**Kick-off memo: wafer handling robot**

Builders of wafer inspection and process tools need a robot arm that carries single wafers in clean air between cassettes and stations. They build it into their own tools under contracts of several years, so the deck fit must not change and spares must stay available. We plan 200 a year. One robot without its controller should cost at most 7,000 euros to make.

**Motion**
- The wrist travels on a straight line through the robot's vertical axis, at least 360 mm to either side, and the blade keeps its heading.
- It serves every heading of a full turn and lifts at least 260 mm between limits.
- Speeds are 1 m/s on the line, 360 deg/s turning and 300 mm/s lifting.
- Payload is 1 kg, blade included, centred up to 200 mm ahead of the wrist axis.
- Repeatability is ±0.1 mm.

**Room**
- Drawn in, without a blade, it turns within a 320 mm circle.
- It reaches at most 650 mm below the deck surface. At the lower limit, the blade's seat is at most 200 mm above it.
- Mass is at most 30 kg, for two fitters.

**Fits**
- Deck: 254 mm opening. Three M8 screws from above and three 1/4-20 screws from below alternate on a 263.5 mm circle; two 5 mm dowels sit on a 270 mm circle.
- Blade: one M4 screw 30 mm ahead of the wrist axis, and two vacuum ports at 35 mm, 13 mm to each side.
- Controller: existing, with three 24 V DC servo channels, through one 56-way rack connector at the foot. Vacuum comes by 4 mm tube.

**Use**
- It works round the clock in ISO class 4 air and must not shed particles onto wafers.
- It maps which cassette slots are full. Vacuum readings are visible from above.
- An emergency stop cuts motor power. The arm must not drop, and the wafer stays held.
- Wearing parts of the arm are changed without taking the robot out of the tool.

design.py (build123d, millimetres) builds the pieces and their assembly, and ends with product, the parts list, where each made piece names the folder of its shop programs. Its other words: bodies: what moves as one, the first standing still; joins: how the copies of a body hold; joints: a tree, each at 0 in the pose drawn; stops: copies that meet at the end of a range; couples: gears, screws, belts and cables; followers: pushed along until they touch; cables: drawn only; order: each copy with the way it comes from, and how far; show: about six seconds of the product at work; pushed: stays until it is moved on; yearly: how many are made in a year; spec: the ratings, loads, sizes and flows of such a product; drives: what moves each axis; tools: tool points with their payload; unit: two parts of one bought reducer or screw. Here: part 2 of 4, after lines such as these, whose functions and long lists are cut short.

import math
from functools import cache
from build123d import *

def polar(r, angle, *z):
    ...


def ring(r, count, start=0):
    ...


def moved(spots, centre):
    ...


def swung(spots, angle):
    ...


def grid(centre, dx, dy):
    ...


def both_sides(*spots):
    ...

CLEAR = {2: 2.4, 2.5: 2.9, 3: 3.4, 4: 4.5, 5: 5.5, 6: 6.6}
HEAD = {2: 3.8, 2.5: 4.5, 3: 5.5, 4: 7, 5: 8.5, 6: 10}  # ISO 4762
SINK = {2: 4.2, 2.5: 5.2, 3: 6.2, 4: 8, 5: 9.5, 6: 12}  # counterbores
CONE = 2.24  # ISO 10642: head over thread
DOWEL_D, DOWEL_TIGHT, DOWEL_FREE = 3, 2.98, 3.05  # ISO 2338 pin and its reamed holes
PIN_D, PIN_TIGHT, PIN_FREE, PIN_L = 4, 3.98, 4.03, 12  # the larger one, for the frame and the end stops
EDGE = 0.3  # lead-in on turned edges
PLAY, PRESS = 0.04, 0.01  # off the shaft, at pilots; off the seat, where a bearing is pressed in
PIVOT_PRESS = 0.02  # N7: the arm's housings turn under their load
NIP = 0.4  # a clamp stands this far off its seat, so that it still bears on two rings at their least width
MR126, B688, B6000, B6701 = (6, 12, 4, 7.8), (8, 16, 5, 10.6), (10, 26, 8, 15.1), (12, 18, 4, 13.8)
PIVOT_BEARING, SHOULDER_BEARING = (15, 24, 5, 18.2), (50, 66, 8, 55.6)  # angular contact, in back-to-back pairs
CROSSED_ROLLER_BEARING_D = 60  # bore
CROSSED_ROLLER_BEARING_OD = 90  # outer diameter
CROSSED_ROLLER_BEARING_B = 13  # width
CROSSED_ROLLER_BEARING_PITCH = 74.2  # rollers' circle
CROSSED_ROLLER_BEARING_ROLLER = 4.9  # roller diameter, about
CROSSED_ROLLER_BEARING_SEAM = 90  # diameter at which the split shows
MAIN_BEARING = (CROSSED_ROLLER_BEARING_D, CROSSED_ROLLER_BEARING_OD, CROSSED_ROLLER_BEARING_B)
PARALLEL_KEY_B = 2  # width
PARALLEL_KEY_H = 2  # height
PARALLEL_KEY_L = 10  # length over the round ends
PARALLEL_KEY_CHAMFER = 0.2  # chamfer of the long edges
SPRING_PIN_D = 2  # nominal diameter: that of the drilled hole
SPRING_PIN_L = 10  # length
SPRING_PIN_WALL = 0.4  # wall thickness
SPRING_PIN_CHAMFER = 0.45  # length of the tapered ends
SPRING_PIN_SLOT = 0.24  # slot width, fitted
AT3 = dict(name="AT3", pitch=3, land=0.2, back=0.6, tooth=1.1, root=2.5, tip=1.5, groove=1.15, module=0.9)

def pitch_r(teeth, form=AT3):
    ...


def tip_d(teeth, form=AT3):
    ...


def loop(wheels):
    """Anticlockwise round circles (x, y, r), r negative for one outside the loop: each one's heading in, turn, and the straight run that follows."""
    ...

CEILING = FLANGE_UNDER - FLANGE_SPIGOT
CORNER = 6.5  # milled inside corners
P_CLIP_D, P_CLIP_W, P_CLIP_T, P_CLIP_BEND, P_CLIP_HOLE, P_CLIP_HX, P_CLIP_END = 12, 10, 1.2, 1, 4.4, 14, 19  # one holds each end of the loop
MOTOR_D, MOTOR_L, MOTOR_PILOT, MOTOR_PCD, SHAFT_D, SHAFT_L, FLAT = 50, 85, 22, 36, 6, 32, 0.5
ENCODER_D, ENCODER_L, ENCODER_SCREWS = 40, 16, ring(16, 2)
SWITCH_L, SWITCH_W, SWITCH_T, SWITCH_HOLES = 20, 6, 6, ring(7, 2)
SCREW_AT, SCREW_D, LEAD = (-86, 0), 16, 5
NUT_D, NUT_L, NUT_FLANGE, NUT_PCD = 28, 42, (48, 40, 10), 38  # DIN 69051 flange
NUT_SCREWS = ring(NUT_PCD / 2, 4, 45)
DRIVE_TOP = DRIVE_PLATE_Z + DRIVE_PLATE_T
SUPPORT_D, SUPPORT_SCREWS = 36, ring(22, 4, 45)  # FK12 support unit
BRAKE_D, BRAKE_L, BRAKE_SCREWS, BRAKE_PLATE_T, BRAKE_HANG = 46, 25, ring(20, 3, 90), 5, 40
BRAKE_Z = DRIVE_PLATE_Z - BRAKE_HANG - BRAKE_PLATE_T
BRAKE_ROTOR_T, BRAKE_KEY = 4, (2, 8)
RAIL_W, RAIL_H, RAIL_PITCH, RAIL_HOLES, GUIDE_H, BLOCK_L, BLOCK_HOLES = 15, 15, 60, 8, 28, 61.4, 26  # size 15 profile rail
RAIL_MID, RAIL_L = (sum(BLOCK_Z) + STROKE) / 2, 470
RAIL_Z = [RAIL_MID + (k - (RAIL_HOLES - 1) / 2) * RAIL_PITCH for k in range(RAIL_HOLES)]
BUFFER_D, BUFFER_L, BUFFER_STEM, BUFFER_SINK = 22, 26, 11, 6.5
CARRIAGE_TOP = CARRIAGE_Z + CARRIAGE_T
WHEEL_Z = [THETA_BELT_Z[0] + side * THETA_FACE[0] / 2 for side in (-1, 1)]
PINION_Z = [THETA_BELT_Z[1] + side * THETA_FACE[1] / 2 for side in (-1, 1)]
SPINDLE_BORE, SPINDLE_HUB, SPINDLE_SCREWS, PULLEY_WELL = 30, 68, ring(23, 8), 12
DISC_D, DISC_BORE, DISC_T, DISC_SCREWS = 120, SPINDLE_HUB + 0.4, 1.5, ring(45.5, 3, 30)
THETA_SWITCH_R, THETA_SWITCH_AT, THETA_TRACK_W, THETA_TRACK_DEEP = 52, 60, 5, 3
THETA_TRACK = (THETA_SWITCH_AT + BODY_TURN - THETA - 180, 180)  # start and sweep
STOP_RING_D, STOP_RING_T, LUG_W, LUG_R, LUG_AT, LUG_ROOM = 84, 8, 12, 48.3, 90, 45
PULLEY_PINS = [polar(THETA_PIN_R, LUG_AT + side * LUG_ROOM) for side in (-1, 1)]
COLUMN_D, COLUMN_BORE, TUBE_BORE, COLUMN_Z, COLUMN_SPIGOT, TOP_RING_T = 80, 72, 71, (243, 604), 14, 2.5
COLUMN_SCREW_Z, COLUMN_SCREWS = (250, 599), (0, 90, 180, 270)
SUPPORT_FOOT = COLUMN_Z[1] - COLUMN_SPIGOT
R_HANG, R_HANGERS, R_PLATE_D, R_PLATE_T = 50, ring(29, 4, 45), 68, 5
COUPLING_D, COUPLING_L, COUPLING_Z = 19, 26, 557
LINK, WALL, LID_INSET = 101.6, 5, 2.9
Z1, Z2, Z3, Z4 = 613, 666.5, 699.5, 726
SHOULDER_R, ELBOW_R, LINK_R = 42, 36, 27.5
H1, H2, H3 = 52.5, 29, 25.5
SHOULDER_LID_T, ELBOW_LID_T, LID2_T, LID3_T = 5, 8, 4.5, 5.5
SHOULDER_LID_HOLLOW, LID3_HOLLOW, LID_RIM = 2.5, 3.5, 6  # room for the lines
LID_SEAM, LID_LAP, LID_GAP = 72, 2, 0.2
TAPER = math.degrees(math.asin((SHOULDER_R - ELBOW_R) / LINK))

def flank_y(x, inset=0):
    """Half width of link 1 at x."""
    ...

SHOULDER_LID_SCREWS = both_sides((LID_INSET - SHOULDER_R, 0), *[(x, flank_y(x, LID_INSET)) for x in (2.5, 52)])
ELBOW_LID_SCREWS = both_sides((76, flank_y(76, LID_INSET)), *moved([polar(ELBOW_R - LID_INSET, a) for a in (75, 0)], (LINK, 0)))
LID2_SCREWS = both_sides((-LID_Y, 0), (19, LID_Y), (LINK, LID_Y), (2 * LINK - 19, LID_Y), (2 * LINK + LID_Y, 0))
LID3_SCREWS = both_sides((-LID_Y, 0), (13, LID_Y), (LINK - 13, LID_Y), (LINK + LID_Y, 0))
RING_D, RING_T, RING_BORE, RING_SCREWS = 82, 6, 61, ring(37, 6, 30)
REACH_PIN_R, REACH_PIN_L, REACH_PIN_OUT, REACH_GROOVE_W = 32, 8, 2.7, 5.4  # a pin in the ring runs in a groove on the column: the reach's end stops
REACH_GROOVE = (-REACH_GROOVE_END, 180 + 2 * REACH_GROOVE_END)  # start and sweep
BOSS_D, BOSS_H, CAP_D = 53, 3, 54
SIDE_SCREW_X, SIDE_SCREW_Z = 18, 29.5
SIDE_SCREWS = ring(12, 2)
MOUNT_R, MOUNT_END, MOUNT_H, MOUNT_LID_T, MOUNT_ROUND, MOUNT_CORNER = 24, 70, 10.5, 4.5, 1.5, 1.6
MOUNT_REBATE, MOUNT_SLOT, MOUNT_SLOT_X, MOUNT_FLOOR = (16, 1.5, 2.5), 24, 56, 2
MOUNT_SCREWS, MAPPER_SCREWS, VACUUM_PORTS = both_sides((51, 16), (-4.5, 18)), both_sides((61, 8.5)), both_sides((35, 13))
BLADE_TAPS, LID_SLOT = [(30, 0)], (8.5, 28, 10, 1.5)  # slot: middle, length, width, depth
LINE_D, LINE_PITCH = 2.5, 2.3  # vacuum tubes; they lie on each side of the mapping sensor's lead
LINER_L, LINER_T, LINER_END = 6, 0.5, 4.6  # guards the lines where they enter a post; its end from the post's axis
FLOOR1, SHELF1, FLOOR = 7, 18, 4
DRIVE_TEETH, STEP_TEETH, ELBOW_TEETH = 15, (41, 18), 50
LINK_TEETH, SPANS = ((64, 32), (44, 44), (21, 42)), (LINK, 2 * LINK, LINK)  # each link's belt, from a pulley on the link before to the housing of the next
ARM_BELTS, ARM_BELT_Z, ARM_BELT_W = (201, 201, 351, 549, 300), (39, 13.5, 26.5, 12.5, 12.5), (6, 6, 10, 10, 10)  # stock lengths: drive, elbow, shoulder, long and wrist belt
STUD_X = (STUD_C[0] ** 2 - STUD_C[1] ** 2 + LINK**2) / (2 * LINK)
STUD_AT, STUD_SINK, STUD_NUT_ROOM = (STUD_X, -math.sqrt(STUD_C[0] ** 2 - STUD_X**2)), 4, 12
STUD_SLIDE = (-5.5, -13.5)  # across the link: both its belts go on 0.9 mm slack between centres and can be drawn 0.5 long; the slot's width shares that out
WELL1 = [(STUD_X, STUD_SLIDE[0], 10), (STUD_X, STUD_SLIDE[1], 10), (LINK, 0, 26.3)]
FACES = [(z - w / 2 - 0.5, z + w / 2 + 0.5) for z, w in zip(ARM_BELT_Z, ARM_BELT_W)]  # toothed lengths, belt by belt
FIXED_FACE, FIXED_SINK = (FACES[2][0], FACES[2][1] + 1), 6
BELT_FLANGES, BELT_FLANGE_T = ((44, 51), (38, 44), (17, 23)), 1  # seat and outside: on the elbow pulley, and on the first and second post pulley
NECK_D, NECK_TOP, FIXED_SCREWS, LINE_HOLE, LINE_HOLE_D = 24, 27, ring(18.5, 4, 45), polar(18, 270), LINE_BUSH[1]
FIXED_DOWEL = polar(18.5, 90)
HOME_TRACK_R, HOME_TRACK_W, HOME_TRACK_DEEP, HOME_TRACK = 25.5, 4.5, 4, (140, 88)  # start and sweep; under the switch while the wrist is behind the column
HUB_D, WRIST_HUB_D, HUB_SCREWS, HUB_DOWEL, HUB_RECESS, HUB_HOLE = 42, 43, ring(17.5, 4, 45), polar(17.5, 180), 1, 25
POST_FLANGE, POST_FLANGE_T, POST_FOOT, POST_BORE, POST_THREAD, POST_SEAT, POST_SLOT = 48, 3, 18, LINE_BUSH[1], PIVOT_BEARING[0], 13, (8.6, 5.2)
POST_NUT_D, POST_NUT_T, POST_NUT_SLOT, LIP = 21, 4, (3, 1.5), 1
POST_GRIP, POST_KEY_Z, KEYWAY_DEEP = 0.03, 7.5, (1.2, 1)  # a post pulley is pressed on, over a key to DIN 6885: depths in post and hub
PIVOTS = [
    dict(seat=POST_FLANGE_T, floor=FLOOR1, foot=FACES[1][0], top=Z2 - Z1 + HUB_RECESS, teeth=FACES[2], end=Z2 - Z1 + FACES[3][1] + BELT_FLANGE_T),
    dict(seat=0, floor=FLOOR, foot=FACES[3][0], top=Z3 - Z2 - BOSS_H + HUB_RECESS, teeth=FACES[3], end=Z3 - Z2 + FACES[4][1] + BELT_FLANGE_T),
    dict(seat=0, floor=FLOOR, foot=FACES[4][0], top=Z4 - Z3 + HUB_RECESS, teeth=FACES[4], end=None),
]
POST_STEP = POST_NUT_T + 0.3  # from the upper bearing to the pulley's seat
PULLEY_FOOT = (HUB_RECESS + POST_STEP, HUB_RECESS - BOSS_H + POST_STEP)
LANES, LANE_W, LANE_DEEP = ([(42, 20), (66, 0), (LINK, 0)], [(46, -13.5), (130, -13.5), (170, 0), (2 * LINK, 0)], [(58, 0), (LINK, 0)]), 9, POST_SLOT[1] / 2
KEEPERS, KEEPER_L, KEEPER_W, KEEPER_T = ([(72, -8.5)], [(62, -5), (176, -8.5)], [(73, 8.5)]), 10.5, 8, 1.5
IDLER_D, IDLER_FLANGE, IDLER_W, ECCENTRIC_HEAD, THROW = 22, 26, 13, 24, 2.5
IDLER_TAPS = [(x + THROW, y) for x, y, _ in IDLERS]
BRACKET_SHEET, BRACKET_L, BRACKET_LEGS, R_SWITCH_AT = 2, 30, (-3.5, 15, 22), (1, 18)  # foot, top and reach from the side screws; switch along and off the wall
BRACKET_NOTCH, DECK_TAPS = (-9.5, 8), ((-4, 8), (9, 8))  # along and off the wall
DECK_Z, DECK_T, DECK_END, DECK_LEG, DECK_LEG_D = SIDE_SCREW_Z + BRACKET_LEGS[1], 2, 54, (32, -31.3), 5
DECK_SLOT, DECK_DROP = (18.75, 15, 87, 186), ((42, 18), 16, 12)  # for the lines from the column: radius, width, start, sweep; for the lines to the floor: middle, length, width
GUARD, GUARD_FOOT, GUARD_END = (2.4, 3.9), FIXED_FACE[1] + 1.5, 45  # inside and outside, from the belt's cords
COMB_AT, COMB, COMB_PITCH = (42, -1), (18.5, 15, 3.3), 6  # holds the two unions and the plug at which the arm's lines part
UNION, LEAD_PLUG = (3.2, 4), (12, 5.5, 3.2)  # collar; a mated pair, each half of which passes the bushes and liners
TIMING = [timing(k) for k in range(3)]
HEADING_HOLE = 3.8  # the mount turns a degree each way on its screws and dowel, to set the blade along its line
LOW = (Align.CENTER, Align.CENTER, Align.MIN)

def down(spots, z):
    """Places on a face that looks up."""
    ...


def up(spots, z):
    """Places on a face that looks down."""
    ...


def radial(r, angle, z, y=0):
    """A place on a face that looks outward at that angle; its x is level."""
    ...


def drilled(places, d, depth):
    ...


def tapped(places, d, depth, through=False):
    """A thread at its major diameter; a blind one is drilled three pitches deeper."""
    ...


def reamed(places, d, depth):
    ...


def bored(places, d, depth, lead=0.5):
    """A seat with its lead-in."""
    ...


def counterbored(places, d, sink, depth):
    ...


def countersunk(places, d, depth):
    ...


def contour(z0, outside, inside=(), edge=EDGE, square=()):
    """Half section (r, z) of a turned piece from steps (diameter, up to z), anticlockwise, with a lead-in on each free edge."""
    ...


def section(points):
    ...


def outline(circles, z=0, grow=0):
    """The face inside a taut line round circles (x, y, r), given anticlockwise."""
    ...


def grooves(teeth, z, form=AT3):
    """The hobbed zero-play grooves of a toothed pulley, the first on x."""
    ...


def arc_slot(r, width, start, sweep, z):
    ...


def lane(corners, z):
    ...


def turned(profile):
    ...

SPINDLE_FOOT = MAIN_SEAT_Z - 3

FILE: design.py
def make_pulley_disc():
    with BuildPart() as disc:  # guides the belt and carries theta's home track
        with BuildSketch():
            Circle(DISC_D / 2)
            Circle(DISC_BORE / 2, mode=Mode.SUBTRACT)
        extrude(amount=DISC_T)
        extrude(arc_slot(THETA_SWITCH_R, THETA_TRACK_W, *THETA_TRACK, 0), DISC_T, mode=Mode.SUBTRACT)
        drilled(down(DISC_SCREWS, DISC_T), CLEAR[3], DISC_T)
        drilled(down(PULLEY_PINS, DISC_T), PIN_D + 0.3, DISC_T)
    return disc.part


def make_stop_ring():
    with BuildPart() as stop:
        with BuildSketch():
            Rectangle(LUG_R, LUG_W, align=(Align.MIN, Align.CENTER))
            Circle(LUG_R, mode=Mode.INTERSECT)
            Circle(STOP_RING_D / 2)
            Circle(DISC_BORE / 2, mode=Mode.SUBTRACT)
        extrude(amount=STOP_RING_T)
    return stop.part


SPINDLE_PROFILE = contour(SPINDLE_FOOT, [(MAIN_BEARING[0], CARRIAGE_TOP), (SPINDLE_HUB, COLUMN_Z[0] - 3), (COLUMN_D, COLUMN_Z[0]), (COLUMN_BORE - PLAY, COLUMN_Z[0] + COLUMN_SPIGOT)],
                          [(SPINDLE_BORE, COLUMN_Z[0] - 3), (52, COLUMN_Z[0] + COLUMN_SPIGOT)], 0.5)


def make_spindle():
    with BuildPart() as spindle:
        revolve(section(SPINDLE_PROFILE), axis=Axis.Z)
        tapped(up(SPINDLE_SCREWS, SPINDLE_FOOT), 4, 11)
        tapped([radial(COLUMN_BORE / 2, a, COLUMN_SCREW_Z[0]) for a in COLUMN_SCREWS], 3, 11, through=True)
    return spindle.part


TUBE_PROFILE = contour(COLUMN_Z[0], [(COLUMN_D, COLUMN_Z[1])], [(COLUMN_BORE, COLUMN_Z[0] + COLUMN_SPIGOT + 1), (TUBE_BORE, SUPPORT_FOOT - 1), (COLUMN_BORE, COLUMN_Z[1])])
TUBE_SCREWS = [radial(COLUMN_D / 2 - 0.2, a, z) for z in COLUMN_SCREW_Z for a in COLUMN_SCREWS]


def make_column_tube():
    with BuildPart() as tube:
        revolve(section(TUBE_PROFILE), axis=Axis.Z)
        countersunk(TUBE_SCREWS, 3, 5)
        drilled([place * Pos(0, 0, 1) for place in TUBE_SCREWS], CONE * 3, 1)
    return tube.part


# ---------------------------------------------------------------- shoulder
PAIR_H = 2 * SHOULDER_BEARING[2]
JOURNAL_TOP = Z1 + PAIR_H
SUPPORT_PROFILE = contour(SUPPORT_FOOT, [(COLUMN_BORE - PLAY, COLUMN_Z[1]), (COLUMN_D, COLUMN_Z[1] + TOP_RING_T), (55, Z1), (SHOULDER_BEARING[0], JOURNAL_TOP - NIP), (NECK_D - PLAY, Z1 + NECK_TOP)],
                          [(B688[1] - PRESS, SUPPORT_FOOT + B688[2]), (14, Z1 + NECK_TOP - B688[2]), (B688[1] - PRESS, Z1 + NECK_TOP)])


def make_shoulder_support():
    with BuildPart() as support:
        revolve(section(SUPPORT_PROFILE), axis=Axis.Z)
        drilled(down([LINE_HOLE], JOURNAL_TOP), LINE_HOLE_D, JOURNAL_TOP - SUPPORT_FOOT)
        tapped(down(FIXED_SCREWS, JOURNAL_TOP), 4, 11)
        reamed(down([FIXED_DOWEL], JOURNAL_TOP), DOWEL_TIGHT, 5)
        extrude(arc_slot(REACH_PIN_R, REACH_GROOVE_W, *REACH_GROOVE, COLUMN_Z[1]), TOP_RING_T, mode=Mode.SUBTRACT)
        tapped(up(R_HANGERS, SUPPORT_FOOT), 3, 7)
        tapped([radial(COLUMN_BORE / 2, a, COLUMN_SCREW_Z[1]) for a in COLUMN_SCREWS], 3, 8)
    return support.part


def make_motor_plate():
    with BuildPart() as plate:
        with BuildSketch():
            Circle(R_PLATE_D / 2)
            with Locations((0, -R_PLATE_D / 2 - 2)):  # way for the lines
                RectangleRounded(20, 20, 4.5, mode=Mode.SUBTRACT)
        extrude(amount=R_PLATE_T)
        bored(up([(0, 0)], 0), MOTOR_PILOT + 0.1, R_PLATE_T)
        drilled(down(ring(MOTOR_PCD / 2, 4), R_PLATE_T), CLEAR[4], R_PLATE_T)
        drilled(down(R_HANGERS, R_PLATE_T), CLEAR[3], R_PLATE_T)
    return plate.part


SHAFT_FOOT, COLLAR_TOP, SHAFT_TOP, CLIP = COUPLING_Z + COUPLING_L / 2 + 1, Z1 + NECK_TOP + 1.5, Z1 + FACES[0][1] + 1, (7.6, 0.9)  # groove for DIN 471 8 x 0.8
SHAFT_PROFILE = contour(SHAFT_FOOT, [(B688[0], SUPPORT_FOOT - CLIP[1]), (CLIP[0], SUPPORT_FOOT), (B688[0], Z1 + NECK_TOP), (10, COLLAR_TOP), (SHAFT_D, SHAFT_TOP)])
SHAFT_FLATS = [(B688[0], SHAFT_FOOT, COUPLING_Z + COUPLING_L), (SHAFT_D, COLLAR_TOP + 0.5, SHAFT_TOP)]


def flat(d, z0, z1):
    with Locations((d / 2 - FLAT + 2, 0, z0)):
        Box(4, d, z1 - z0, align=LOW, mode=Mode.SUBTRACT)


def make_extension_shaft():
    with BuildPart() as shaft:
        revolve(section(SHAFT_PROFILE), axis=Axis.Z)
        for size in SHAFT_FLATS:
            flat(*size)
    return shaft.part


FIXED_PROFILE = contour(PAIR_H, [(55, FIXED_FACE[0]), (tip_d(LINK_TEETH[0][0]), FIXED_FACE[1])], [(NECK_D, FIXED_FACE[1])])


def make_fixed_pulley():
    low, top = FIXED_FACE
    timed = lambda spots: down(swung(spots, -TIMING[0]), top)
    with BuildPart() as pulley:
        revolve(section(FIXED_PROFILE), axis=Axis.Z)
        counterbored(timed(FIXED_SCREWS), 4, FIXED_SINK, top - PAIR_H)
        drilled(timed([LINE_HOLE]), LINE_HOLE_D, top - PAIR_H)
        drilled(timed([FIXED_DOWEL]), DOWEL_FREE, top - PAIR_H)
        extrude(arc_slot(HOME_TRACK_R, HOME_TRACK_W, HOME_TRACK[0] - TIMING[0], HOME_TRACK[1], top), -HOME_TRACK_DEEP, mode=Mode.SUBTRACT)
        extrude(grooves(LINK_TEETH[0][0], low), top - low, mode=Mode.SUBTRACT)
    return pulley.part


RING_PROFILE = contour(-RING_T, [(RING_D, -NIP), (SHOULDER_BEARING[1], 0)], [(56, -1), (RING_BORE, 0)])


def make_shoulder_ring():
    with BuildPart() as clamp:
        revolve(section(RING_PROFILE), axis=Axis.Z)
        counterbored(up(RING_SCREWS, -RING_T), 3, 3.2, RING_T)
        drilled(up([(REACH_PIN_R, 0)], -RING_T), PIN_TIGHT, RING_T)
    return clamp.part


# ---------------------------------------------------------------- links
PLAN1 = [(0, 0, SHOULDER_R), (LINK, 0, ELBOW_R)]
PLAN2 = [(0, 0, LINK_R), (2 * LINK, 0, LINK_R)]
PLAN3 = [(0, 0, LINK_R), (LINK, 0, LINK_R)]
FLANK1 = Pos(SIDE_SCREW_X, flank_y(SIDE_SCREW_X)) * radial(0, 90 - TAPER, SIDE_SCREW_Z)  # on link 1's plain side
SIDE_SINK = 2.4


def beyond(x, z, way=1):
    """Takes away all that lies past x and over z."""
    with Locations((x + way * 100, 0, z)):
        Box(200, 200, 50, align=LOW, mode=Mode.SUBTRACT)


def post_holes(x, pivot):
    """Where a post comes up through a link's floor."""
    bored(up([(x, 0)], pivot["seat"]), POST_FOOT + PLAY, pivot["floor"])
    tapped(down(moved(HUB_SCREWS, (x, 0)), pivot["floor"]), 3, pivot["floor"], through=True)


def hub_holes(d, under, floor, screw_hole=CLEAR[3], dowel_hole=DOWEL_FREE):
    """Where a link sits on the housing below it."""
    bored(up([(0, 0)], under), d + PLAY, HUB_RECESS, EDGE)
    drilled(down([(0, 0)], floor), HUB_HOLE, floor - under)
    drilled(down(HUB_SCREWS, floor), screw_hole, floor - under)
    drilled(down([HUB_DOWEL], floor), dowel_hole, floor - under)


def make_link_one():
    high, low = H1 - SHOULDER_LID_T, H1 - ELBOW_LID_T
    with BuildPart() as link:
        extrude(outline(PLAN1), high)
        beyond(LID_SEAM - LID_LAP, low)
        extrude(outline(PLAN1, SHELF1, -WALL), H1, mode=Mode.SUBTRACT)
        extrude(outline(WELL1, FLOOR1), SHELF1, mode=Mode.SUBTRACT)
        extrude(lane(LANES[0], FLOOR1 - LANE_DEEP), SHELF1, mode=Mode.SUBTRACT)
        bored(up([(0, 0)], 0), SHOULDER_BEARING[1], PAIR_H)
        drilled(up([(0, 0)], 0), RING_BORE, SHELF1)
        tapped(up(RING_SCREWS, 0), 3, 9)
        drilled(up([(LINK, 0)], 0), POST_FLANGE + 0.4, POST_FLANGE_T)
        post_holes(LINK, PIVOTS[0])
        for width, depth in ((STUD_NUT_ROOM, STUD_SINK), (CLEAR[6], FLOOR1)):  # for the stud's nut, and for the stud
            with BuildSketch():
                with Locations((STUD_X, sum(STUD_SLIDE) / 2)):
                    SlotCenterToCenter(STUD_SLIDE[0] - STUD_SLIDE[1], width, 90)
            extrude(amount=depth, mode=Mode.SUBTRACT)
        tapped(down(IDLER_TAPS[:1], SHELF1), 3, 7)
        tapped(down(KEEPERS[0], FLOOR1), 3, 4.3)
        tapped(down(SHOULDER_LID_SCREWS, high) + down(ELBOW_LID_SCREWS, low), 2, 6.5)
        counterbored([FLANK1 * Pos(*spot) for spot in SIDE_SCREWS], 2, SIDE_SINK, WALL + 0.5)
    return link.part


LID_SINK, LAP_T = 2.1, ELBOW_LID_T - SHOULDER_LID_T - 0.1


def make_shoulder_lid():
    with BuildPart() as lid:
        extrude(outline(PLAN1), SHOULDER_LID_T)
        beyond(LID_SEAM - LID_GAP, -1)
        with BuildSketch() as hollow:
            add(outline(PLAN1, 0, -LID_RIM))
            with Locations((DECK_END, 0)):
                Rectangle(200, 200, align=(Align.MIN, Align.CENTER), mode=Mode.SUBTRACT)
            fillet(hollow.vertices().group_by(Axis.X)[-1], CORNER)
        extrude(amount=SHOULDER_LID_HOLLOW, mode=Mode.SUBTRACT)
        counterbored(down(SHOULDER_LID_SCREWS, SHOULDER_LID_T), 2, LID_SINK, SHOULDER_LID_T)
    return lid.part


def make_elbow_lid():
    with BuildPart() as lid:
        extrude(outline(PLAN1), ELBOW_LID_T)
        beyond(LID_SEAM - LID_LAP + LID_GAP, -1, -1)
        beyond(LID_SEAM, LAP_T, -1)
        drilled(down([(LINK, 0)], ELBOW_LID_T), HUB_D + 1, ELBOW_LID_T)
        counterbored(down(ELBOW_LID_SCREWS, ELBOW_LID_T), 2, LID_SINK, ELBOW_LID_T)
    return lid.part


def make_link_two():
    with BuildPart() as link:
        extrude(outline(PLAN2), H2 - LID2_T)
        extrude(outline(PLAN2, FLOOR, -WALL), H2, mode=Mode.SUBTRACT)
        extrude(lane(LANES[1], FLOOR), -LANE_DEEP, mode=Mode.SUBTRACT)
        hub_holes(HUB_D, 0, FLOOR)
        post_holes(2 * LINK, PIVOTS[1])
        tapped(down(IDLER_TAPS[1:2] + KEEPERS[1], FLOOR), 3, FLOOR, through=True)
        tapped(down(LID2_SCREWS, H2 - LID2_T), 2, 6.5)
    return link.part


def make_link_two_lid():
    with BuildPart() as lid:
        extrude(outline(PLAN2), LID2_T)
        drilled(down([(2 * LINK, 0)], LID2_T), HUB_D + 1, LID2_T)
        counterbored(down(LID2_SCREWS, LID2_T), 2, LID_SINK, LID2_T)
    return lid.part


def make_link_three():
    with BuildPart() as link:
        extrude(outline(PLAN3), H3 - LID3_T)
        with Locations((0, 0, -BOSS_H)):
            Cylinder(BOSS_D / 2, BOSS_H, align=LOW)
        extrude(outline(PLAN3, FLOOR, -WALL), H3, mode=Mode.SUBTRACT)
        extrude(lane(LANES[2], FLOOR), -LANE_DEEP, mode=Mode.SUBTRACT)
        hub_holes(HUB_D, -BOSS_H, FLOOR)
        post_holes(LINK, PIVOTS[2])
        tapped(down(IDLER_TAPS[2:] + KEEPERS[2], FLOOR), 3, FLOOR, through=True)
        tapped(down(LID3_SCREWS, H3 - LID3_T), 2, 6.5)
    return link.part


def make_link_three_lid():
    with BuildPart() as lid:
        extrude(outline(PLAN3), LID3_T)
        extrude(outline([(0, 0, LINK_R), (LINK / 2, 0, LINK_R)], 0, -LID_RIM), LID3_HOLLOW, mode=Mode.SUBTRACT)
        drilled(down([(LINK, 0)], LID3_T), WRIST_HUB_D + 1, LID3_T)
        counterbored(down(LID3_SCREWS, LID3_T), 2, LID_SINK, LID3_T)
    return lid.part


# ---------------------------------------------------------------- pivots and belt drive of the arm
def post_profile(pivot, flange):
    top, under = pivot["top"], pivot["seat"] - POST_FLANGE_T
    steps = [(flange, pivot["seat"]), (POST_FOOT, pivot["foot"] + LIP), (PIVOT_BEARING[0], top - 1.3), (POST_THREAD - 1.4, top + 0.7), (POST_THREAD, top + POST_STEP)]
    return contour(under, steps + ([(POST_SEAT + POST_GRIP, pivot["end"])] if pivot["end"] else []))


POST_PROFILES = [post_profile(pivot, flange) for pivot, flange in zip(PIVOTS, (POST_FLANGE, POST_FLANGE, CAP_D))]
KEY_FEET, KEY_FLOOR = (Z2 - Z1 + POST_KEY_Z, Z3 - Z2 + POST_KEY_Z), POST_SEAT / 2 - KEYWAY_DEEP[0]


def post(k):
    pivot, end = PIVOTS[k], max(z for _, z in POST_PROFILES[k])
    with BuildPart() as piece:
        revolve(section(POST_PROFILES[k]), axis=Axis.Z)
        drilled(down([(0, 0)], end), POST_BORE, end - pivot["floor"] + LANE_DEEP + 0.5)
        with BuildSketch(Plane.YZ):  # the lines enter here
            with Locations((0, pivot["floor"])):
                SlotOverall(*POST_SLOT)
        extrude(amount=-POST_FOOT, mode=Mode.SUBTRACT)
        countersunk(up(HUB_SCREWS, pivot["seat"] - POST_FLANGE_T), 3, POST_FLANGE_T)
        if pivot["end"]:
            with BuildSketch(Plane.YZ.offset(-KEY_FLOOR)):  # keyway, open at the top
                with Locations((0, KEY_FEET[k] + PARALLEL_KEY_L)):
                    SlotOverall(2 * PARALLEL_KEY_L, PARALLEL_KEY_B, 90)
            extrude(amount=-PARALLEL_KEY_B, mode=Mode.SUBTRACT)
    return piece.part


def make_first_post():
    return post(0)


def make_second_post():
    return post(1)


def make_wrist_post():
    return post(2)


HOUSING_NECK, ELBOW_PIN_Z, ELBOW_PIN_SINK = 27.6, 19, 0.8  # the elbow pulley is bonded and pinned under the first housing's teeth

HOUSING_STEPS = ([(HOUSING_NECK, 6.5), (HUB_D, 0)], [(30, 5), (HUB_D, 0)], [(30, 4.2), (40, 2.2), (WRIST_HUB_D, 0)])  # neck, where the hob runs out, and flange: diameter, up to so far under the top


def housing_profile(k):
    foot, top, (low, high) = (PIVOTS[k][key] for key in ("foot", "top", "teeth"))
    outside = [(HOUSING_NECK, low)] * (low > foot) + [(tip_d(LINK_TEETH[k][1]), high)] + [(d, top - under) for d, under in HOUSING_STEPS[k]]
    seat = PIVOT_BEARING[1] - PIVOT_PRESS
    return contour(foot, outside, [(seat, foot + LIP + PIVOT_BEARING[2]), (PIVOT_BEARING[1] - 2, top - PIVOT_BEARING[2]), (seat, top)])


HOUSING_PROFILES = [housing_profile(k) for k in range(3)]
HUB_DOWEL_DEEP = 4


def housing(k):
    pivot, flange = PIVOTS[k], HOUSING_STEPS[k][0][1]
    with BuildPart() as piece:
        revolve(section(HOUSING_PROFILES[k]), axis=Axis.Z)
        tapped(down(HUB_SCREWS, pivot["top"]), 3, flange, through=True)
        drilled(down([HUB_DOWEL], pivot["top"]), DOWEL_TIGHT, flange)
        if k == 0:
            drilled([radial(HOUSING_NECK / 2, 0, ELBOW_PIN_Z)], SPRING_PIN_D, 4)
        extrude(grooves(LINK_TEETH[k][1], pivot["teeth"][0]), pivot["teeth"][1] - pivot["teeth"][0], mode=Mode.SUBTRACT)
    return piece.part


def make_first_housing():
    return housing(0)


def make_second_housing():
    return housing(1)


def make_wrist_hub():
    return housing(2)


ELBOW_HUB = BELT_FLANGES[0][0]
ELBOW_PROFILE = contour(FACES[1][0] - BELT_FLANGE_T, [(ELBOW_HUB, FACES[1][0]), (tip_d(ELBOW_TEETH), FACES[1][1]), (ELBOW_HUB, FACES[2][0])], [(HOUSING_NECK + PLAY, FACES[2][0])])


def make_elbow_pulley():
    with BuildPart() as pulley:
        revolve(section(ELBOW_PROFILE), axis=Axis.Z)
        drilled([radial(ELBOW_HUB / 2, 0, ELBOW_PIN_Z)], SPRING_PIN_D, SPRING_PIN_L)
        extrude(grooves(ELBOW_TEETH, FACES[1][0]), FACES[1][1] - FACES[1][0], mode=Mode.SUBTRACT)
    return pulley.part


def between(size, low, high):
    """The spacer between the inner rings of a pair of bearings that reaches from low to high."""
    return contour(low + size[2], [(round(size[3] - 0.1, 1), high - size[2])], [(size[0] + 0.1, high - size[2])], 0.2)


# At assembly each pivot's sleeve is lapped to the length between its housing's shoulders; the nut then gives the matched pair the preload that is ground into it
POST_SLEEVE_PROFILES = [between(PIVOT_BEARING, p["foot"] + LIP, p["top"]) for p in PIVOTS]
STEP_FOOT, STEP_TOP, STUD_TOP = FACES[1][0], FACES[0][1], FACES[0][1] - 1.5
AXLE_SPACER_PROFILE = between(B688, WHEEL_Z[0], PINION_Z[1])
SHAFT_SPACER_PROFILE = between(B688, SUPPORT_FOOT, Z1 + NECK_TOP)
STUD_SPACER_PROFILE = between(MR126, STEP_FOOT, STUD_TOP)


def make_axle_spacer():
    return turned(AXLE_SPACER_PROFILE)


def make_shaft_spacer():
    return turned(SHAFT_SPACER_PROFILE)


def make_stud_spacer():
    return turned(STUD_SPACER_PROFILE)


def make_first_sleeve():
    return turned(POST_SLEEVE_PROFILES[0])


def make_second_sleeve():
    return turned(POST_SLEEVE_PROFILES[1])


def make_wrist_sleeve():
    return turned(POST_SLEEVE_PROFILES[2])


NUT_PROFILE = contour(0, [(POST_FOOT, 0.4), (POST_NUT_D, POST_NUT_T)], [(POST_THREAD, POST_NUT_T)])


def make_post_nut():
    with BuildPart() as nut:  # M15 x 1; preloads the pair of bearings
        revolve(section(NUT_PROFILE), axis=Axis.Z)
        with Locations((0, 0, POST_NUT_T - POST_NUT_SLOT[1])):
            Box(POST_NUT_SLOT[0], POST_NUT_D + 2, POST_NUT_T, align=LOW, mode=Mode.SUBTRACT)
    return nut.part


POST_PULLEY_HUBS, PULLER_TAPS = ([(POST_NUT_D, FACES[3][0] - BELT_FLANGE_T)], []), ring(13, 2, 90)
POST_PULLEY_TOP = FACES[3][1] + BELT_FLANGE_T
POST_PULLEY_PROFILES = [contour(foot, hub + [(seat, FACES[3][0]), (tip_d(teeth), FACES[3][1]), (seat, POST_PULLEY_TOP)], [(POST_SEAT, POST_PULLEY_TOP)])
                        for foot, hub, (seat, _), (teeth, _) in zip(PULLEY_FOOT, POST_PULLEY_HUBS, BELT_FLANGES[1:], LINK_TEETH[1:])]
HUB_KEYWAY = POST_SEAT / 2 + KEYWAY_DEEP[1]


def post_pulley(k):
    with BuildPart() as pulley:
        revolve(section(POST_PULLEY_PROFILES[k]), axis=Axis.Z)
        with Locations(Rot(0, 0, 180 - TIMING[k + 1])):
            Box(HUB_KEYWAY, PARALLEL_KEY_B, POST_PULLEY_TOP, align=(Align.MIN, Align.CENTER, Align.MIN), mode=Mode.SUBTRACT)
        if k == 0:  # a puller's claws pass the second one, but not this one
            tapped(down(PULLER_TAPS, POST_PULLEY_TOP), 4, 8)
        extrude(grooves(LINK_TEETH[k + 1][0], FACES[3][0]), FACES[3][1] - FACES[3][0], mode=Mode.SUBTRACT)
    return pulley.part


def make_first_post_pulley():
    return post_pulley(0)


def make_second_post_pulley():
    return post_pulley(1)


STEP_PROFILE = contour(STEP_FOOT, [(tip_d(STEP_TEETH[1]), FACES[1][1]), (14, FACES[0][0]), (tip_d(STEP_TEETH[0]), STEP_TOP)],
                       [(MR126[1] - PRESS, STEP_FOOT + MR126[2]), (10.5, STUD_TOP - MR126[2]), (MR126[1] - PRESS, STEP_TOP)], 0.2)


def make_step_pulley():
    with BuildPart() as pulley:
        revolve(section(STEP_PROFILE), axis=Axis.Z)
        for teeth, (low, top) in zip(STEP_TEETH, FACES):
            extrude(grooves(teeth, low), top - low, mode=Mode.SUBTRACT)
    return pulley.part


def belt_flange(seat, outside):
    with BuildPart() as flange:
        Cylinder(outside / 2, BELT_FLANGE_T, align=LOW)
        drilled(up([(0, 0)], 0), seat + 0.1, BELT_FLANGE_T)
    return flange.part


def make_belt_flange():
    return belt_flange(*BELT_FLANGES[0])


def make_long_belt_flange():
    return belt_flange(*BELT_FLANGES[1])


def make_wrist_belt_flange():
    return belt_flange(*BELT_FLANGES[2])


STUD_FOOT = 0.1
STUD_PROFILE = contour(STUD_FOOT, [(5, FLOOR1 - 1.6), (4, FLOOR1), (16, STEP_FOOT - 1.5), (MR126[3] - 0.2, STEP_FOOT), (MR126[0], STUD_TOP - NIP)])


def make_pulley_stud():
    with BuildPart() as stud:
        revolve(section(STUD_PROFILE), axis=Axis.Z)
        tapped(down([(0, 0)], STUD_TOP), 4, 9)
    return stud.part


# Idler and eccentric have the belt's middle on z = 0
IDLER_END, ECCENTRIC_FOOT, ECCENTRIC_TOP, ECCENTRIC_SINK, SPANNER_HOLES = IDLER_W / 2, FLOOR - ARM_BELT_Z[3], 8.4, 0.8, ring(9, 2, 90)
IDLER_PROFILE = contour(-IDLER_END, [(IDLER_FLANGE, 1 - IDLER_END), (IDLER_D, IDLER_END - 1), (IDLER_FLANGE, IDLER_END)],
                        [(B6701[1] - PRESS, B6701[2] - IDLER_END), (B6701[1] - 2, IDLER_END - B6701[2]), (B6701[1] - PRESS, IDLER_END)], 0.2)
ECCENTRIC_PROFILE = contour(ECCENTRIC_FOOT, [(B6701[0], IDLER_END), (B6701[3] - 0.2, IDLER_END + 0.4), (ECCENTRIC_HEAD, ECCENTRIC_TOP)])


def make_idler():
    return turned(IDLER_PROFILE)


def make_idler_eccentric():
    with BuildPart() as eccentric:  # a pin spanner turns it about its screw, which then clamps it to the floor
        revolve(section(ECCENTRIC_PROFILE), axis=Axis.Z)
        with Locations((THROW, 0, ECCENTRIC_TOP)):
            CounterSinkHole(CLEAR[3] / 2, CONE * 3 / 2 + ECCENTRIC_SINK, ECCENTRIC_TOP - ECCENTRIC_FOOT, 90)
        drilled(down(SPANNER_HOLES, ECCENTRIC_TOP), 2.5, 2)
    return eccentric.part


def make_line_keeper():
    with BuildPart() as keeper:
        extrude(outline([(0, 0, KEEPER_W / 2), (KEEPER_L, 0, KEEPER_W / 2)]), KEEPER_T)
        drilled(down([(0, 0)], KEEPER_T), CLEAR[3], KEEPER_T)
    return keeper.part


BRACKET_SEAT = FLANK1 * Pos(0, 0, -WALL) * Rot(0, 180, 0)
R_SWITCH_SEAT = Pos(R_SWITCH_AT[0], BRACKET_LEGS[1] - BRACKET_SHEET, R_SWITCH_AT[1]) * Rot(90, 0, 0)
R_SWITCH_TAPS = [R_SWITCH_SEAT * Pos(*spot) for spot in SWITCH_HOLES]
DECK_SEATS = [Pos(along, BRACKET_LEGS[1], off) * Rot(-90, 0, 0) for along, off in DECK_TAPS]
DECK_SCREWS, SWITCH_TIPS = ([tuple((BRACKET_SEAT * seat).position)[:2] for seat in seats] for seats in (DECK_SEATS, R_SWITCH_TAPS))


def make_switch_bracket():
    foot, top, reach = BRACKET_LEGS
    with BuildPart() as bracket:  # holds the reach switch 3.5 mm over the fixed pulley, and carries the deck
        with BuildSketch(Plane.YZ):
            with Locations((top - 50, 50)):
                RectangleRounded(100, 100, 2 * BRACKET_SHEET)
                RectangleRounded(100 - 2 * BRACKET_SHEET, 100 - 2 * BRACKET_SHEET, BRACKET_SHEET, mode=Mode.SUBTRACT)
            with Locations((foot, 0)):
                Rectangle(top - foot, reach, align=Align.MIN, mode=Mode.INTERSECT)
        extrude(amount=BRACKET_L / 2, both=True)
        with Locations((BRACKET_NOTCH[0], top, BRACKET_NOTCH[1])):  # the lines swing up to here
            Box(BRACKET_L, 4 * BRACKET_SHEET, reach, align=(Align.MAX, Align.CENTER, Align.MIN), mode=Mode.SUBTRACT)
        fillet(bracket.edges().filter_by(Axis.Z).group_by(Axis.Y)[0] + bracket.edges().filter_by(Axis.Y).filter_by_position(Axis.Z, BRACKET_NOTCH[1] - 1, reach), BRACKET_SHEET)
        tapped(down(SIDE_SCREWS, BRACKET_SHEET), 2, BRACKET_SHEET, through=True)
        tapped(R_SWITCH_TAPS, 2.5, BRACKET_SHEET, through=True)
        tapped(DECK_SEATS, 3, BRACKET_SHEET, through=True)
    return bracket.part


DECK_TOP = DECK_Z + DECK_T
COMB_LANES = [(COMB_AT[0] + k * COMB_PITCH, COMB_AT[1]) for k in (-1, 0, 1)]


def make_line_deck():
    wheels = [(0, 0, pitch_r(DRIVE_TEETH)), (*STUD_AT, pitch_r(STEP_TEETH[0]))]
    with BuildPart() as deck:
        extrude(outline(wheels, GUARD_FOOT, GUARD[1]), DECK_Z - GUARD_FOOT)
        extrude(outline(wheels, GUARD_FOOT, GUARD[0]), DECK_Z - GUARD_FOOT, mode=Mode.SUBTRACT)
        beyond(GUARD_END, 0)
        extrude(outline(PLAN1, DECK_Z, -WALL - 0.5), DECK_T)
        beyond(DECK_END, 0)
        with Locations((*DECK_LEG, SHELF1)):
            Cylinder(DECK_LEG_D / 2, DECK_Z - SHELF1, align=LOW)
        extrude(arc_slot(*DECK_SLOT, DECK_Z), DECK_T, mode=Mode.SUBTRACT)
        with BuildSketch(Plane.XY.offset(DECK_Z)):
            with Locations(DECK_DROP[0]):
                RectangleRounded(*DECK_DROP[1:], 3)
        extrude(amount=DECK_T, mode=Mode.SUBTRACT)
        with BuildSketch(Plane.XY.offset(DECK_TOP)):  # the lid shuts the comb's pockets
            with Locations(COMB_AT):
                Rectangle(*COMB[:2])
                Rectangle(LEAD_PLUG[1] + 0.3, LEAD_PLUG[0] + 0.3, mode=Mode.SUBTRACT)
            with Locations(*COMB_LANES):
                Rectangle(LINE_D + 0.1, COMB[1], mode=Mode.SUBTRACT)
            with Locations(*COMB_LANES[::2]):
                Rectangle(UNION[0] + 0.3, UNION[1] + 0.3, mode=Mode.SUBTRACT)
        extrude(amount=COMB[2])
        drilled(down(DECK_SCREWS + SWITCH_TIPS, DECK_TOP), CLEAR[3], DECK_T)
    return deck.part


# ---------------------------------------------------------------- tool mount
def mount_plan(corner=0):
    with BuildSketch() as plan:
        Circle(MOUNT_R)
        Rectangle(MOUNT_END, 2 * MOUNT_R, align=(Align.MIN, Align.CENTER))
        if corner:
            fillet(plan.vertices().group_by(Axis.X)[-1], corner)
    return plan.sketch


MOUNT_SEAT = HUB_RECESS + 3.7


def make_tool_mount():
    with BuildPart() as mount:
        extrude(mount_plan(), MOUNT_H)
        hub_holes(WRIST_HUB_D, 0, MOUNT_H, HEADING_HOLE, HEADING_HOLE)
        drilled(down(HUB_SCREWS, MOUNT_H), SINK[3], MOUNT_H - MOUNT_SEAT)
        with BuildSketch(Plane.XY.offset(MOUNT_FLOOR)):  # way for the lines
            with Locations((30, 0)):
                Rectangle(60, 12)
            with Locations((32, 0)):
                RectangleRounded(22, 36, 4.5)
        extrude(amount=MOUNT_H, mode=Mode.SUBTRACT)
        with BuildSketch():  # the mapping sensor's slot
            with Locations((MOUNT_SLOT_X + 15, 0)):
                RectangleRounded(30, MOUNT_SLOT, 2.2)
        extrude(amount=MOUNT_H, mode=Mode.SUBTRACT)
        with Locations(*both_sides((MOUNT_END, MOUNT_R))):
            Box(2 * MOUNT_REBATE[0], 2 * MOUNT_REBATE[1], MOUNT_REBATE[2], align=LOW, mode=Mode.SUBTRACT)
        tapped(down(MOUNT_SCREWS, MOUNT_H), 2.5, 5.5)
    return mount.part


MOUNT_SINK, PORT_SEAT = 2.6, (5, 0.8)


def make_mount_lid():
    with BuildPart() as lid:
        extrude(mount_plan(MOUNT_CORNER), MOUNT_LID_T)
        fillet(lid.edges().group_by(Axis.Z)[-1], MOUNT_ROUND)
        with BuildSketch(Plane.XY.offset(MOUNT_LID_T)):
            with Locations((LID_SLOT[0], 0)):
                SlotOverall(*LID_SLOT[1:3])
        extrude(amount=-LID_SLOT[3], mode=Mode.SUBTRACT)
        counterbored(down(MOUNT_SCREWS, MOUNT_LID_T), 2.5, MOUNT_SINK, MOUNT_LID_T)
        counterbored(down(MAPPER_SCREWS, MOUNT_LID_T), 2, LID_SINK, MOUNT_LID_T)
        tapped(down(VACUUM_PORTS, MOUNT_LID_T), 3, MOUNT_LID_T, through=True)  # barbed elbows go in from below; a blade's O-rings lie in the seats
        drilled(down(VACUUM_PORTS, MOUNT_LID_T), PORT_SEAT[0] + 0.6, PORT_SEAT[1])
        tapped(down(BLADE_TAPS, MOUNT_LID_T), 4, MOUNT_LID_T, through=True)
    return lid.part


# ---------------------------------------------------------------- bought parts
@cache
def screw(kind, d, length):
    """A socket screw; its head bears on z = 0."""
    r, tip = d / 2, [(0, -length), (0.38 * d, -length), (d / 2, 0.12 * d - length)]
    top, key = {"ISO4762": (d, 0.8 * d), "ISO7380": (0.55 * d, 0.65 * d), "ISO10642": (0, 0.65 * d), "ISO4026": (0, 0.5 * d)}[kind]
    head = {"ISO4762": [(r, 0), (HEAD[d] / 2, 0), (HEAD[d] / 2, 0.9 * d), (HEAD[d] / 2 - 0.1 * d, d)],
            "ISO7380": [(r, 0), (0.95 * d, 0), (0.95 * d, 0.08 * d), (0.75 * d, 0.36 * d), (0.42 * d, top)],
            "ISO10642": [(r, r - CONE * r), (CONE * r, 0)], "ISO4026": [(r, 0)]}[kind]
    with BuildPart() as piece:
        revolve(section(tip + head + [(0, top)]), axis=Axis.Z)
        with BuildSketch(Plane.XY.offset(top)):
            RegularPolygon(key / 2, 6, major_radius=False)
        extrude(amount=-0.45 * d, mode=Mode.SUBTRACT)
    return piece.part


@cache
def sleeve(bore, outside, length, edge=0.2):
    return turned(contour(0, [(outside, length)], [(bore, length)] if bore else (), edge))


def inner_ring(size):
    return sleeve(size[0], size[3], size[2])


def outer_ring(size):
    return sleeve(size[3] + (0.3 if size[1] < 30 else 4.4), size[1], size[2])


def make_crossed_roller_bearing_outer_ring():
    p, h, c = CROSSED_ROLLER_BEARING_PITCH / 2, CROSSED_ROLLER_BEARING_ROLLER * 0.707, CROSSED_ROLLER_BEARING_B / 2
    with BuildPart() as ring:
        with BuildSketch(Plane.XZ):
            with BuildLine():  # the V is the rollers' track
                Polyline((p + 0.25, 0), (CROSSED_ROLLER_BEARING_OD / 2, 0), (CROSSED_ROLLER_BEARING_OD / 2, CROSSED_ROLLER_BEARING_B), (p + 0.25, CROSSED_ROLLER_BEARING_B), (p + 0.25, c + h), (p + 0.25 + h, c), (p + 0.25, c - h), close=True)
            make_face()
        revolve(axis=Axis.Z)
        chamfer(ring.edges().filter_by(GeomType.CIRCLE).group_by(SortBy.RADIUS)[-1], CROSSED_ROLLER_BEARING_B * 0.05)
        with BuildSketch(Plane.XZ):
            with Locations((CROSSED_ROLLER_BEARING_SEAM / 2, c)):
                Rectangle(0.8, CROSSED_ROLLER_BEARING_B * 0.04)
        revolve(axis=Axis.Z, mode=Mode.SUBTRACT)
    return ring.part


def make_crossed_roller_bearing_inner_ring():
    p, h, c = CROSSED_ROLLER_BEARING_PITCH / 2, CROSSED_ROLLER_BEARING_ROLLER * 0.707, CROSSED_ROLLER_BEARING_B / 2
    with BuildPart() as ring:
        with BuildSketch(Plane.XZ):
            with BuildLine():
                Polyline((CROSSED_ROLLER_BEARING_D / 2, 0), (p - 0.25, 0), (p - 0.25, c - h), (p, c - h), (p + h, c), (p, c + h), (p - 0.25, c + h), (p - 0.25, CROSSED_ROLLER_BEARING_B), (CROSSED_ROLLER_BEARING_D / 2, CROSSED_ROLLER_BEARING_B), close=True)
            make_face()
        revolve(axis=Axis.Z)
        chamfer(ring.edges().filter_by(GeomType.CIRCLE).group_by(SortBy.RADIUS)[0], CROSSED_ROLLER_BEARING_B * 0.05)
        with BuildSketch(Plane.XZ):
            with Locations((CROSSED_ROLLER_BEARING_SEAM / 2, c)):
                Rectangle(0.8, CROSSED_ROLLER_BEARING_B * 0.04)
        revolve(axis=Axis.Z, mode=Mode.SUBTRACT)
    return ring.part


@cache
def hexagon(flats, length, d, deep, stud=0):
    """A nut, or a standoff with a stud under it."""
    with BuildPart() as piece:
        with BuildSketch():
            RegularPolygon(flats / 2, 6, major_radius=False)
        extrude(amount=length)
        drilled(down([(0, 0)], length), d, deep)
        if stud:
            with Locations((0, 0, -stud)):
                Cylinder(d / 2, stud, align=LOW)
    return piece.part


def make_motor_case():
    with BuildPart() as case:
        revolve(section(contour(-MOTOR_L, [(MOTOR_D, 8 - MOTOR_L), (MOTOR_D - 1, -8), (MOTOR_D, 0), (MOTOR_PILOT, 2)], [(SHAFT_D + 0.1, 10 - MOTOR_L), (32.6, -10), (SHAFT_D + 0.1, 2)])), axis=Axis.Z)
        drilled(down(ring(MOTOR_PCD / 2, 4, 45), 0), 4, 8)
        drilled(up(ENCODER_SCREWS, -MOTOR_L), 3, 6)
    return case.part


def make_motor_rotor():
    with BuildPart() as rotor:
        revolve(section(contour(-MOTOR_L - 12, [(SHAFT_D, 10.1 - MOTOR_L), (32, -10.1), (SHAFT_D, SHAFT_L)])), axis=Axis.Z)
        flat(SHAFT_D, 4, SHAFT_L)
    return rotor.part


def make_encoder_case():
    with BuildPart() as case:
        Cylinder(ENCODER_D / 2, ENCODER_L, align=LOW)
        chamfer(case.edges().group_by(Axis.Z)[-1], 0.8)
        drilled(up([(0, 0)], 0), 25, ENCODER_L - 3)
        drilled(down(ENCODER_SCREWS, ENCODER_L), 3.2, ENCODER_L)
    return case.part


def make_encoder_wheel():
    return turned(contour(2, [(11, 6), (24.6, 6.6), (11, 11)], [(SHAFT_D, 11)], 0.1))


def pulley(teeth, belt, bore, hub, form=AT3):
    """A flanged pulley with its belt's middle on z = 0 and its hub below."""
    face, rim = belt / 2 + 0.5, math.ceil(tip_d(teeth, form) + 3)
    with BuildPart() as piece:
        revolve(section(contour(-face - 7, [(hub, -face - 1), (rim, -face), (tip_d(teeth, form), face), (rim, face + 1)], [(bore, face + 1)], 0.1)), axis=Axis.Z)
        extrude(grooves(teeth, -face, form), 2 * face, mode=Mode.SUBTRACT)
        drilled([radial(hub / 2, 0, -face - 4)], 3, hub / 2)
    return piece.part


def belt(wheels, width, form=AT3, roller=None):
    """A toothed belt round wheels (x, y, teeth, turn of the first groove), anticlockwise, and then past a roller (x, y, r)."""
    circles = [(x, y, pitch_r(teeth, form)) for x, y, teeth, _ in wheels] + ([roller] if roller else [])
    legs, pitch = loop(circles), form["pitch"]
    starts = [sum(c[2] * turn + run for c, (_, turn, run) in zip(circles[:k], legs)) for k in range(len(legs) + 1)]

    def point(s, out):
        s %= starts[-1]
        k = max(i for i, start in enumerate(starts) if start <= s)
        (x, y, r), (heading, turn, _) = circles[k], legs[k]
        arc = min(s - starts[k], r * turn)
        way, run = heading + arc / r, s - starts[k] - arc
        return x + (r + out) * math.sin(way) + run * math.cos(way), y - (r + out) * math.cos(way) + run * math.sin(way)

    meshed = []  # the teeth that lie in each wheel's grooves
    for (_, _, teeth, first), (_, _, r), (heading, turn, _), start in zip(wheels, circles, legs, starts):
        lead = (math.radians(first + 90) - heading) * r % pitch
        meshed.append([start + s for s in (lead + k * pitch for k in range(teeth + 1)) if 0 <= s <= r * turn])
    spots = []
    for here, there in zip(meshed, meshed[1:] + [[meshed[0][0] + starts[-1]]]):
        count = round((there[0] - here[-1]) / pitch)
        rest = there[0] - here[-1] - count * pitch
        spots += here + [here[-1] + k * pitch + rest * (3 - 2 * k / count) * (k / count) ** 2 for k in range(1, count)]
    land, tip = -form["land"], -form["land"] - form["tooth"]
    tooth = ((-form["root"] / 2, land), (-form["tip"] / 2, tip), (form["tip"] / 2, tip), (form["root"] / 2, land))
    inside = Wire.make_polygon([(*point(s + along, out), -width / 2) for s in spots for along, out in tooth])
    with BuildPart() as piece:
        extrude(Face(outline(circles, -width / 2, form["back"]).face().outer_wire(), [inside]), width, dir=(0, 0, 1))
    return piece.part


SCREW_SHOULDER, SCREW_TOP, SCREW_FOOT = DRIVE_TOP + 11, CEILING + 1, BRAKE_Z - BRAKE_ROTOR_T
SCREW_JOURNAL = SCREW_SHOULDER - 36


def make_ball_screw():
    with BuildPart() as shaft:
        revolve(section(contour(SCREW_FOOT - 1, [(6, BRAKE_Z + 6), (10, SCREW_JOURNAL), (12, SCREW_SHOULDER), (SCREW_D, SCREW_TOP - 1), (14.5, SCREW_TOP), (B6000[0], SCREW_TOP + 9)])), axis=Axis.Z)
        flat(10, BRAKE_Z + 6, SCREW_JOURNAL - 2)
        with Locations((0, 3, SCREW_FOOT)):
            Box(BRAKE_KEY[0], 2.4, BRAKE_KEY[1], align=LOW, mode=Mode.SUBTRACT)
    return shaft.part


def make_brake_key():
    with BuildPart() as key:
        Box(BRAKE_KEY[0], BRAKE_KEY[0], BRAKE_KEY[1], align=LOW)
    return key.part


def make_ball_nut():
    with BuildPart() as nut:
        with Locations((0, 0, -NUT_FLANGE[2])):
            Cylinder(NUT_FLANGE[0] / 2, NUT_FLANGE[2], align=LOW)
            Box(NUT_FLANGE[1], NUT_FLANGE[0], NUT_FLANGE[2], align=LOW, mode=Mode.INTERSECT)
            Cylinder(NUT_D / 2, NUT_L, align=LOW)
        drilled(down([(0, 0)], NUT_L), SCREW_D + 0.4, 2 * NUT_L)
        drilled(down(NUT_SCREWS + ring(NUT_PCD / 2, 2, 90), 0), CLEAR[5], NUT_FLANGE[2])
    return nut.part


def make_support_housing():
    with BuildPart() as unit:
        Cylinder(27, 10, align=LOW)
        Box(44, 44, 10, align=LOW, mode=Mode.INTERSECT)
        with Locations((0, 0, -16)):
            Cylinder(SUPPORT_D / 2 - 0.02, 16, align=LOW)
        drilled(down([(0, 0)], 10), 18.2, 26)
        drilled(down(SUPPORT_SCREWS, 10), CLEAR[4], 10)
    return unit.part


def make_support_sleeve():
    return turned(contour(-24.5, [(21, -16.2), (18, 10.2), (21, 11)], [(12, 11)], 0.2))


def make_brake_body():
    with BuildPart() as body:
        revolve(section(contour(BRAKE_ROTOR_T, [(BRAKE_D - 1, 6.6), (BRAKE_D, BRAKE_L)], [(11.5, BRAKE_L)])), axis=Axis.Z)
        with Locations(*BRAKE_SCREWS):
            Cylinder(2.5, BRAKE_ROTOR_T, align=LOW)
        drilled(down(BRAKE_SCREWS, BRAKE_L), 3.2, BRAKE_L)
    return body.part


def make_brake_rotor():
    with BuildPart() as rotor:
        revolve(section(contour(0, [(33, BRAKE_ROTOR_T), (10.5, BRAKE_KEY[1])], [(6, BRAKE_KEY[1])], 0.1)), axis=Axis.Z)
        with Locations((0, 2, 0)):
            Box(BRAKE_KEY[0], 4, BRAKE_KEY[1], align=LOW, mode=Mode.SUBTRACT)
    return rotor.part


def rail_section(length, play):
    w, n, h = RAIL_W / 2 + play, 5.5 + play, RAIL_H
    half = [(w, -play), (w, h * 0.45), (n, h * 0.58), (n, h * 0.68), (w, h * 0.8), (w, h * 0.95 + play), (w - h * 0.05, h + play)]
    with BuildPart() as bar:
        extrude(section(half + [(-x, z) for x, z in half[::-1]]), length / 2, both=True)
    return bar.part


def make_rail():
    with BuildPart() as rail:
        add(rail_section(RAIL_L, 0))
        with Locations(*down([(0, z - RAIL_MID) for z in RAIL_Z], RAIL_H)):
            CounterBoreHole(CLEAR[4] / 2, 3.75, 5.3)
    return rail.part


def make_rail_block():
    with BuildPart() as block:
        with Locations((0, 0, 4.3)):
            Box(34, 39.4, GUIDE_H - 4.3, align=LOW)
            Box(33, BLOCK_L, GUIDE_H - 5.5, align=LOW)
        add(rail_section(BLOCK_L, 0.15), mode=Mode.SUBTRACT)
        drilled(down(grid((0, 0), BLOCK_HOLES, BLOCK_HOLES), GUIDE_H), 4, 5)
    return block.part


def make_buffer():
    return turned(contour(0, [(BUFFER_STEM, RAIL_H + 1), (BUFFER_D, BUFFER_L)], [(CLEAR[6], BUFFER_L - BUFFER_SINK), (HEAD[6] + 1, BUFFER_L)]))


def make_switch():
    with BuildPart() as switch:  # looks along z
        Box(SWITCH_L, SWITCH_W, SWITCH_T, align=LOW)
        drilled(down(SWITCH_HOLES, SWITCH_T), 2.7, SWITCH_T)
        drilled(down(ring(1.6, 2), SWITCH_T), 2.4, 0.6)
    return switch.part


def make_coupling():
    with BuildPart() as coupling:
        revolve(section(contour(0, [(COUPLING_D, 8), (COUPLING_D - 3, COUPLING_L - 8), (COUPLING_D, COUPLING_L)], [(SHAFT_D, COUPLING_L / 2), (B688[0], COUPLING_L)])), axis=Axis.Z)
        drilled([radial(COUPLING_D / 2, 0, z) for z in (4, COUPLING_L - 4)], 3, COUPLING_D / 2)
    return coupling.part


def make_circlip():
    with BuildPart() as clip:
        add(sleeve(CLIP[0], 10.4, 0.8, 0.05))
        with Locations((5, 0)):
            Box(4, 1.5, 2, mode=Mode.SUBTRACT)
    return clip.part


def make_parallel_key_key():
    with BuildPart() as key:
        with BuildSketch():
            SlotOverall(PARALLEL_KEY_L, PARALLEL_KEY_B)
        extrude(amount=PARALLEL_KEY_H)
        chamfer(key.faces().sort_by(Axis.Z)[0].edges() + key.faces().sort_by(Axis.Z)[-1].edges(), PARALLEL_KEY_CHAMFER)
    return key.part


def make_spring_pin_pin():
    with BuildPart() as pin:
        with Locations((0, 0, -SPRING_PIN_L / 2)):
            Cylinder(SPRING_PIN_D / 2, SPRING_PIN_L)
            chamfer(pin.edges().filter_by(GeomType.CIRCLE), SPRING_PIN_CHAMFER, 0.5 * SPRING_PIN_WALL)
            Cylinder(SPRING_PIN_D / 2 - SPRING_PIN_WALL, SPRING_PIN_L, mode=Mode.SUBTRACT)
        with Locations((0, -SPRING_PIN_D / 2, -SPRING_PIN_L / 2)):
            Box(SPRING_PIN_SLOT, SPRING_PIN_D, SPRING_PIN_L, mode=Mode.SUBTRACT)
    return pin.part


def make_tube_union():
    barb = UNION[1] / 2 + 5
    return turned(contour(-barb, [(1.8, -UNION[1] / 2), (UNION[0], UNION[1] / 2), (1.8, barb)], [(1.2, barb)], 0.1))


def make_lead_plug():
    with BuildPart() as plug:
        Box(*LEAD_PLUG)
    return plug.part


PORT_DROP, PORT_BODY, PORT_BARB = 4, 5, 7


def make_port_elbow():
    with BuildPart() as elbow:
        add(turned(contour(-PORT_DROP - 2, [(PORT_BODY, 0), (3, 3)], edge=0.1)))
        with Locations(radial(0, 0, -PORT_DROP)):
            Cylinder(0.9, PORT_BARB, align=LOW)
        drilled([radial(PORT_BARB, 0, -PORT_DROP)], 1.2, PORT_BARB)
        drilled(down([(0, 0)], 3), 1.4, PORT_DROP + 4)
    return elbow.part


def make_p_clip():
    r, b = (P_CLIP_D + P_CLIP_T) / 2, P_CLIP_BEND + P_CLIP_T / 2  # to the middle of the band: the loop, the upper leg's bend
    centre, upper = r + P_CLIP_T / 2, 1.5 * P_CLIP_T + 0.2
    fall = math.degrees(math.asin((centre - upper - b) / (r + b)))
    xb = polar(r + b, fall)[0]
    with BuildPart() as band:
        with BuildLine(Plane.XZ) as path:
            Line((P_CLIP_END, P_CLIP_T / 2), (0, P_CLIP_T / 2))
            CenterArc((0, centre), r, -90, -270 - fall)
            CenterArc((xb, upper + b), b, 180 - fall, 90 + fall)
            Line((xb, upper), (P_CLIP_END, upper))
        with BuildSketch(Plane(origin=(P_CLIP_END, 0, P_CLIP_T / 2), x_dir=(0, 1, 0), z_dir=(-1, 0, 0))):
            Rectangle(P_CLIP_W, P_CLIP_T)
        sweep(path=path.line)
        with Locations((P_CLIP_HX, 0)):
            Cylinder(P_CLIP_HOLE / 2, 10, mode=Mode.SUBTRACT)
        fillet(band.edges().filter_by(Axis.Z).group_by(Axis.X)[-1], 0.4 * P_CLIP_W)
    return band.part


@cache
def guide_bush(bore, outside, length, flange, thick):
    """A flanged plastic bush that lines an edge which cables work against; its flange lies on z = 0."""
    return turned(contour(thick - length, [(outside - PLAY, 0), (flange, thick)], [(bore, thick)], 0.15))

def make_slot_liner():
    with BuildPart() as liner:  # a cut of round sleeving, squeezed to the slot's shape
        with BuildSketch(Plane.YZ.offset(-LINER_END)):
            SlotOverall(*[size - PLAY for size in POST_SLOT])
            SlotOverall(*[size - 2 * LINER_T for size in POST_SLOT], mode=Mode.SUBTRACT)
        extrude(amount=-LINER_L)
    return liner.part
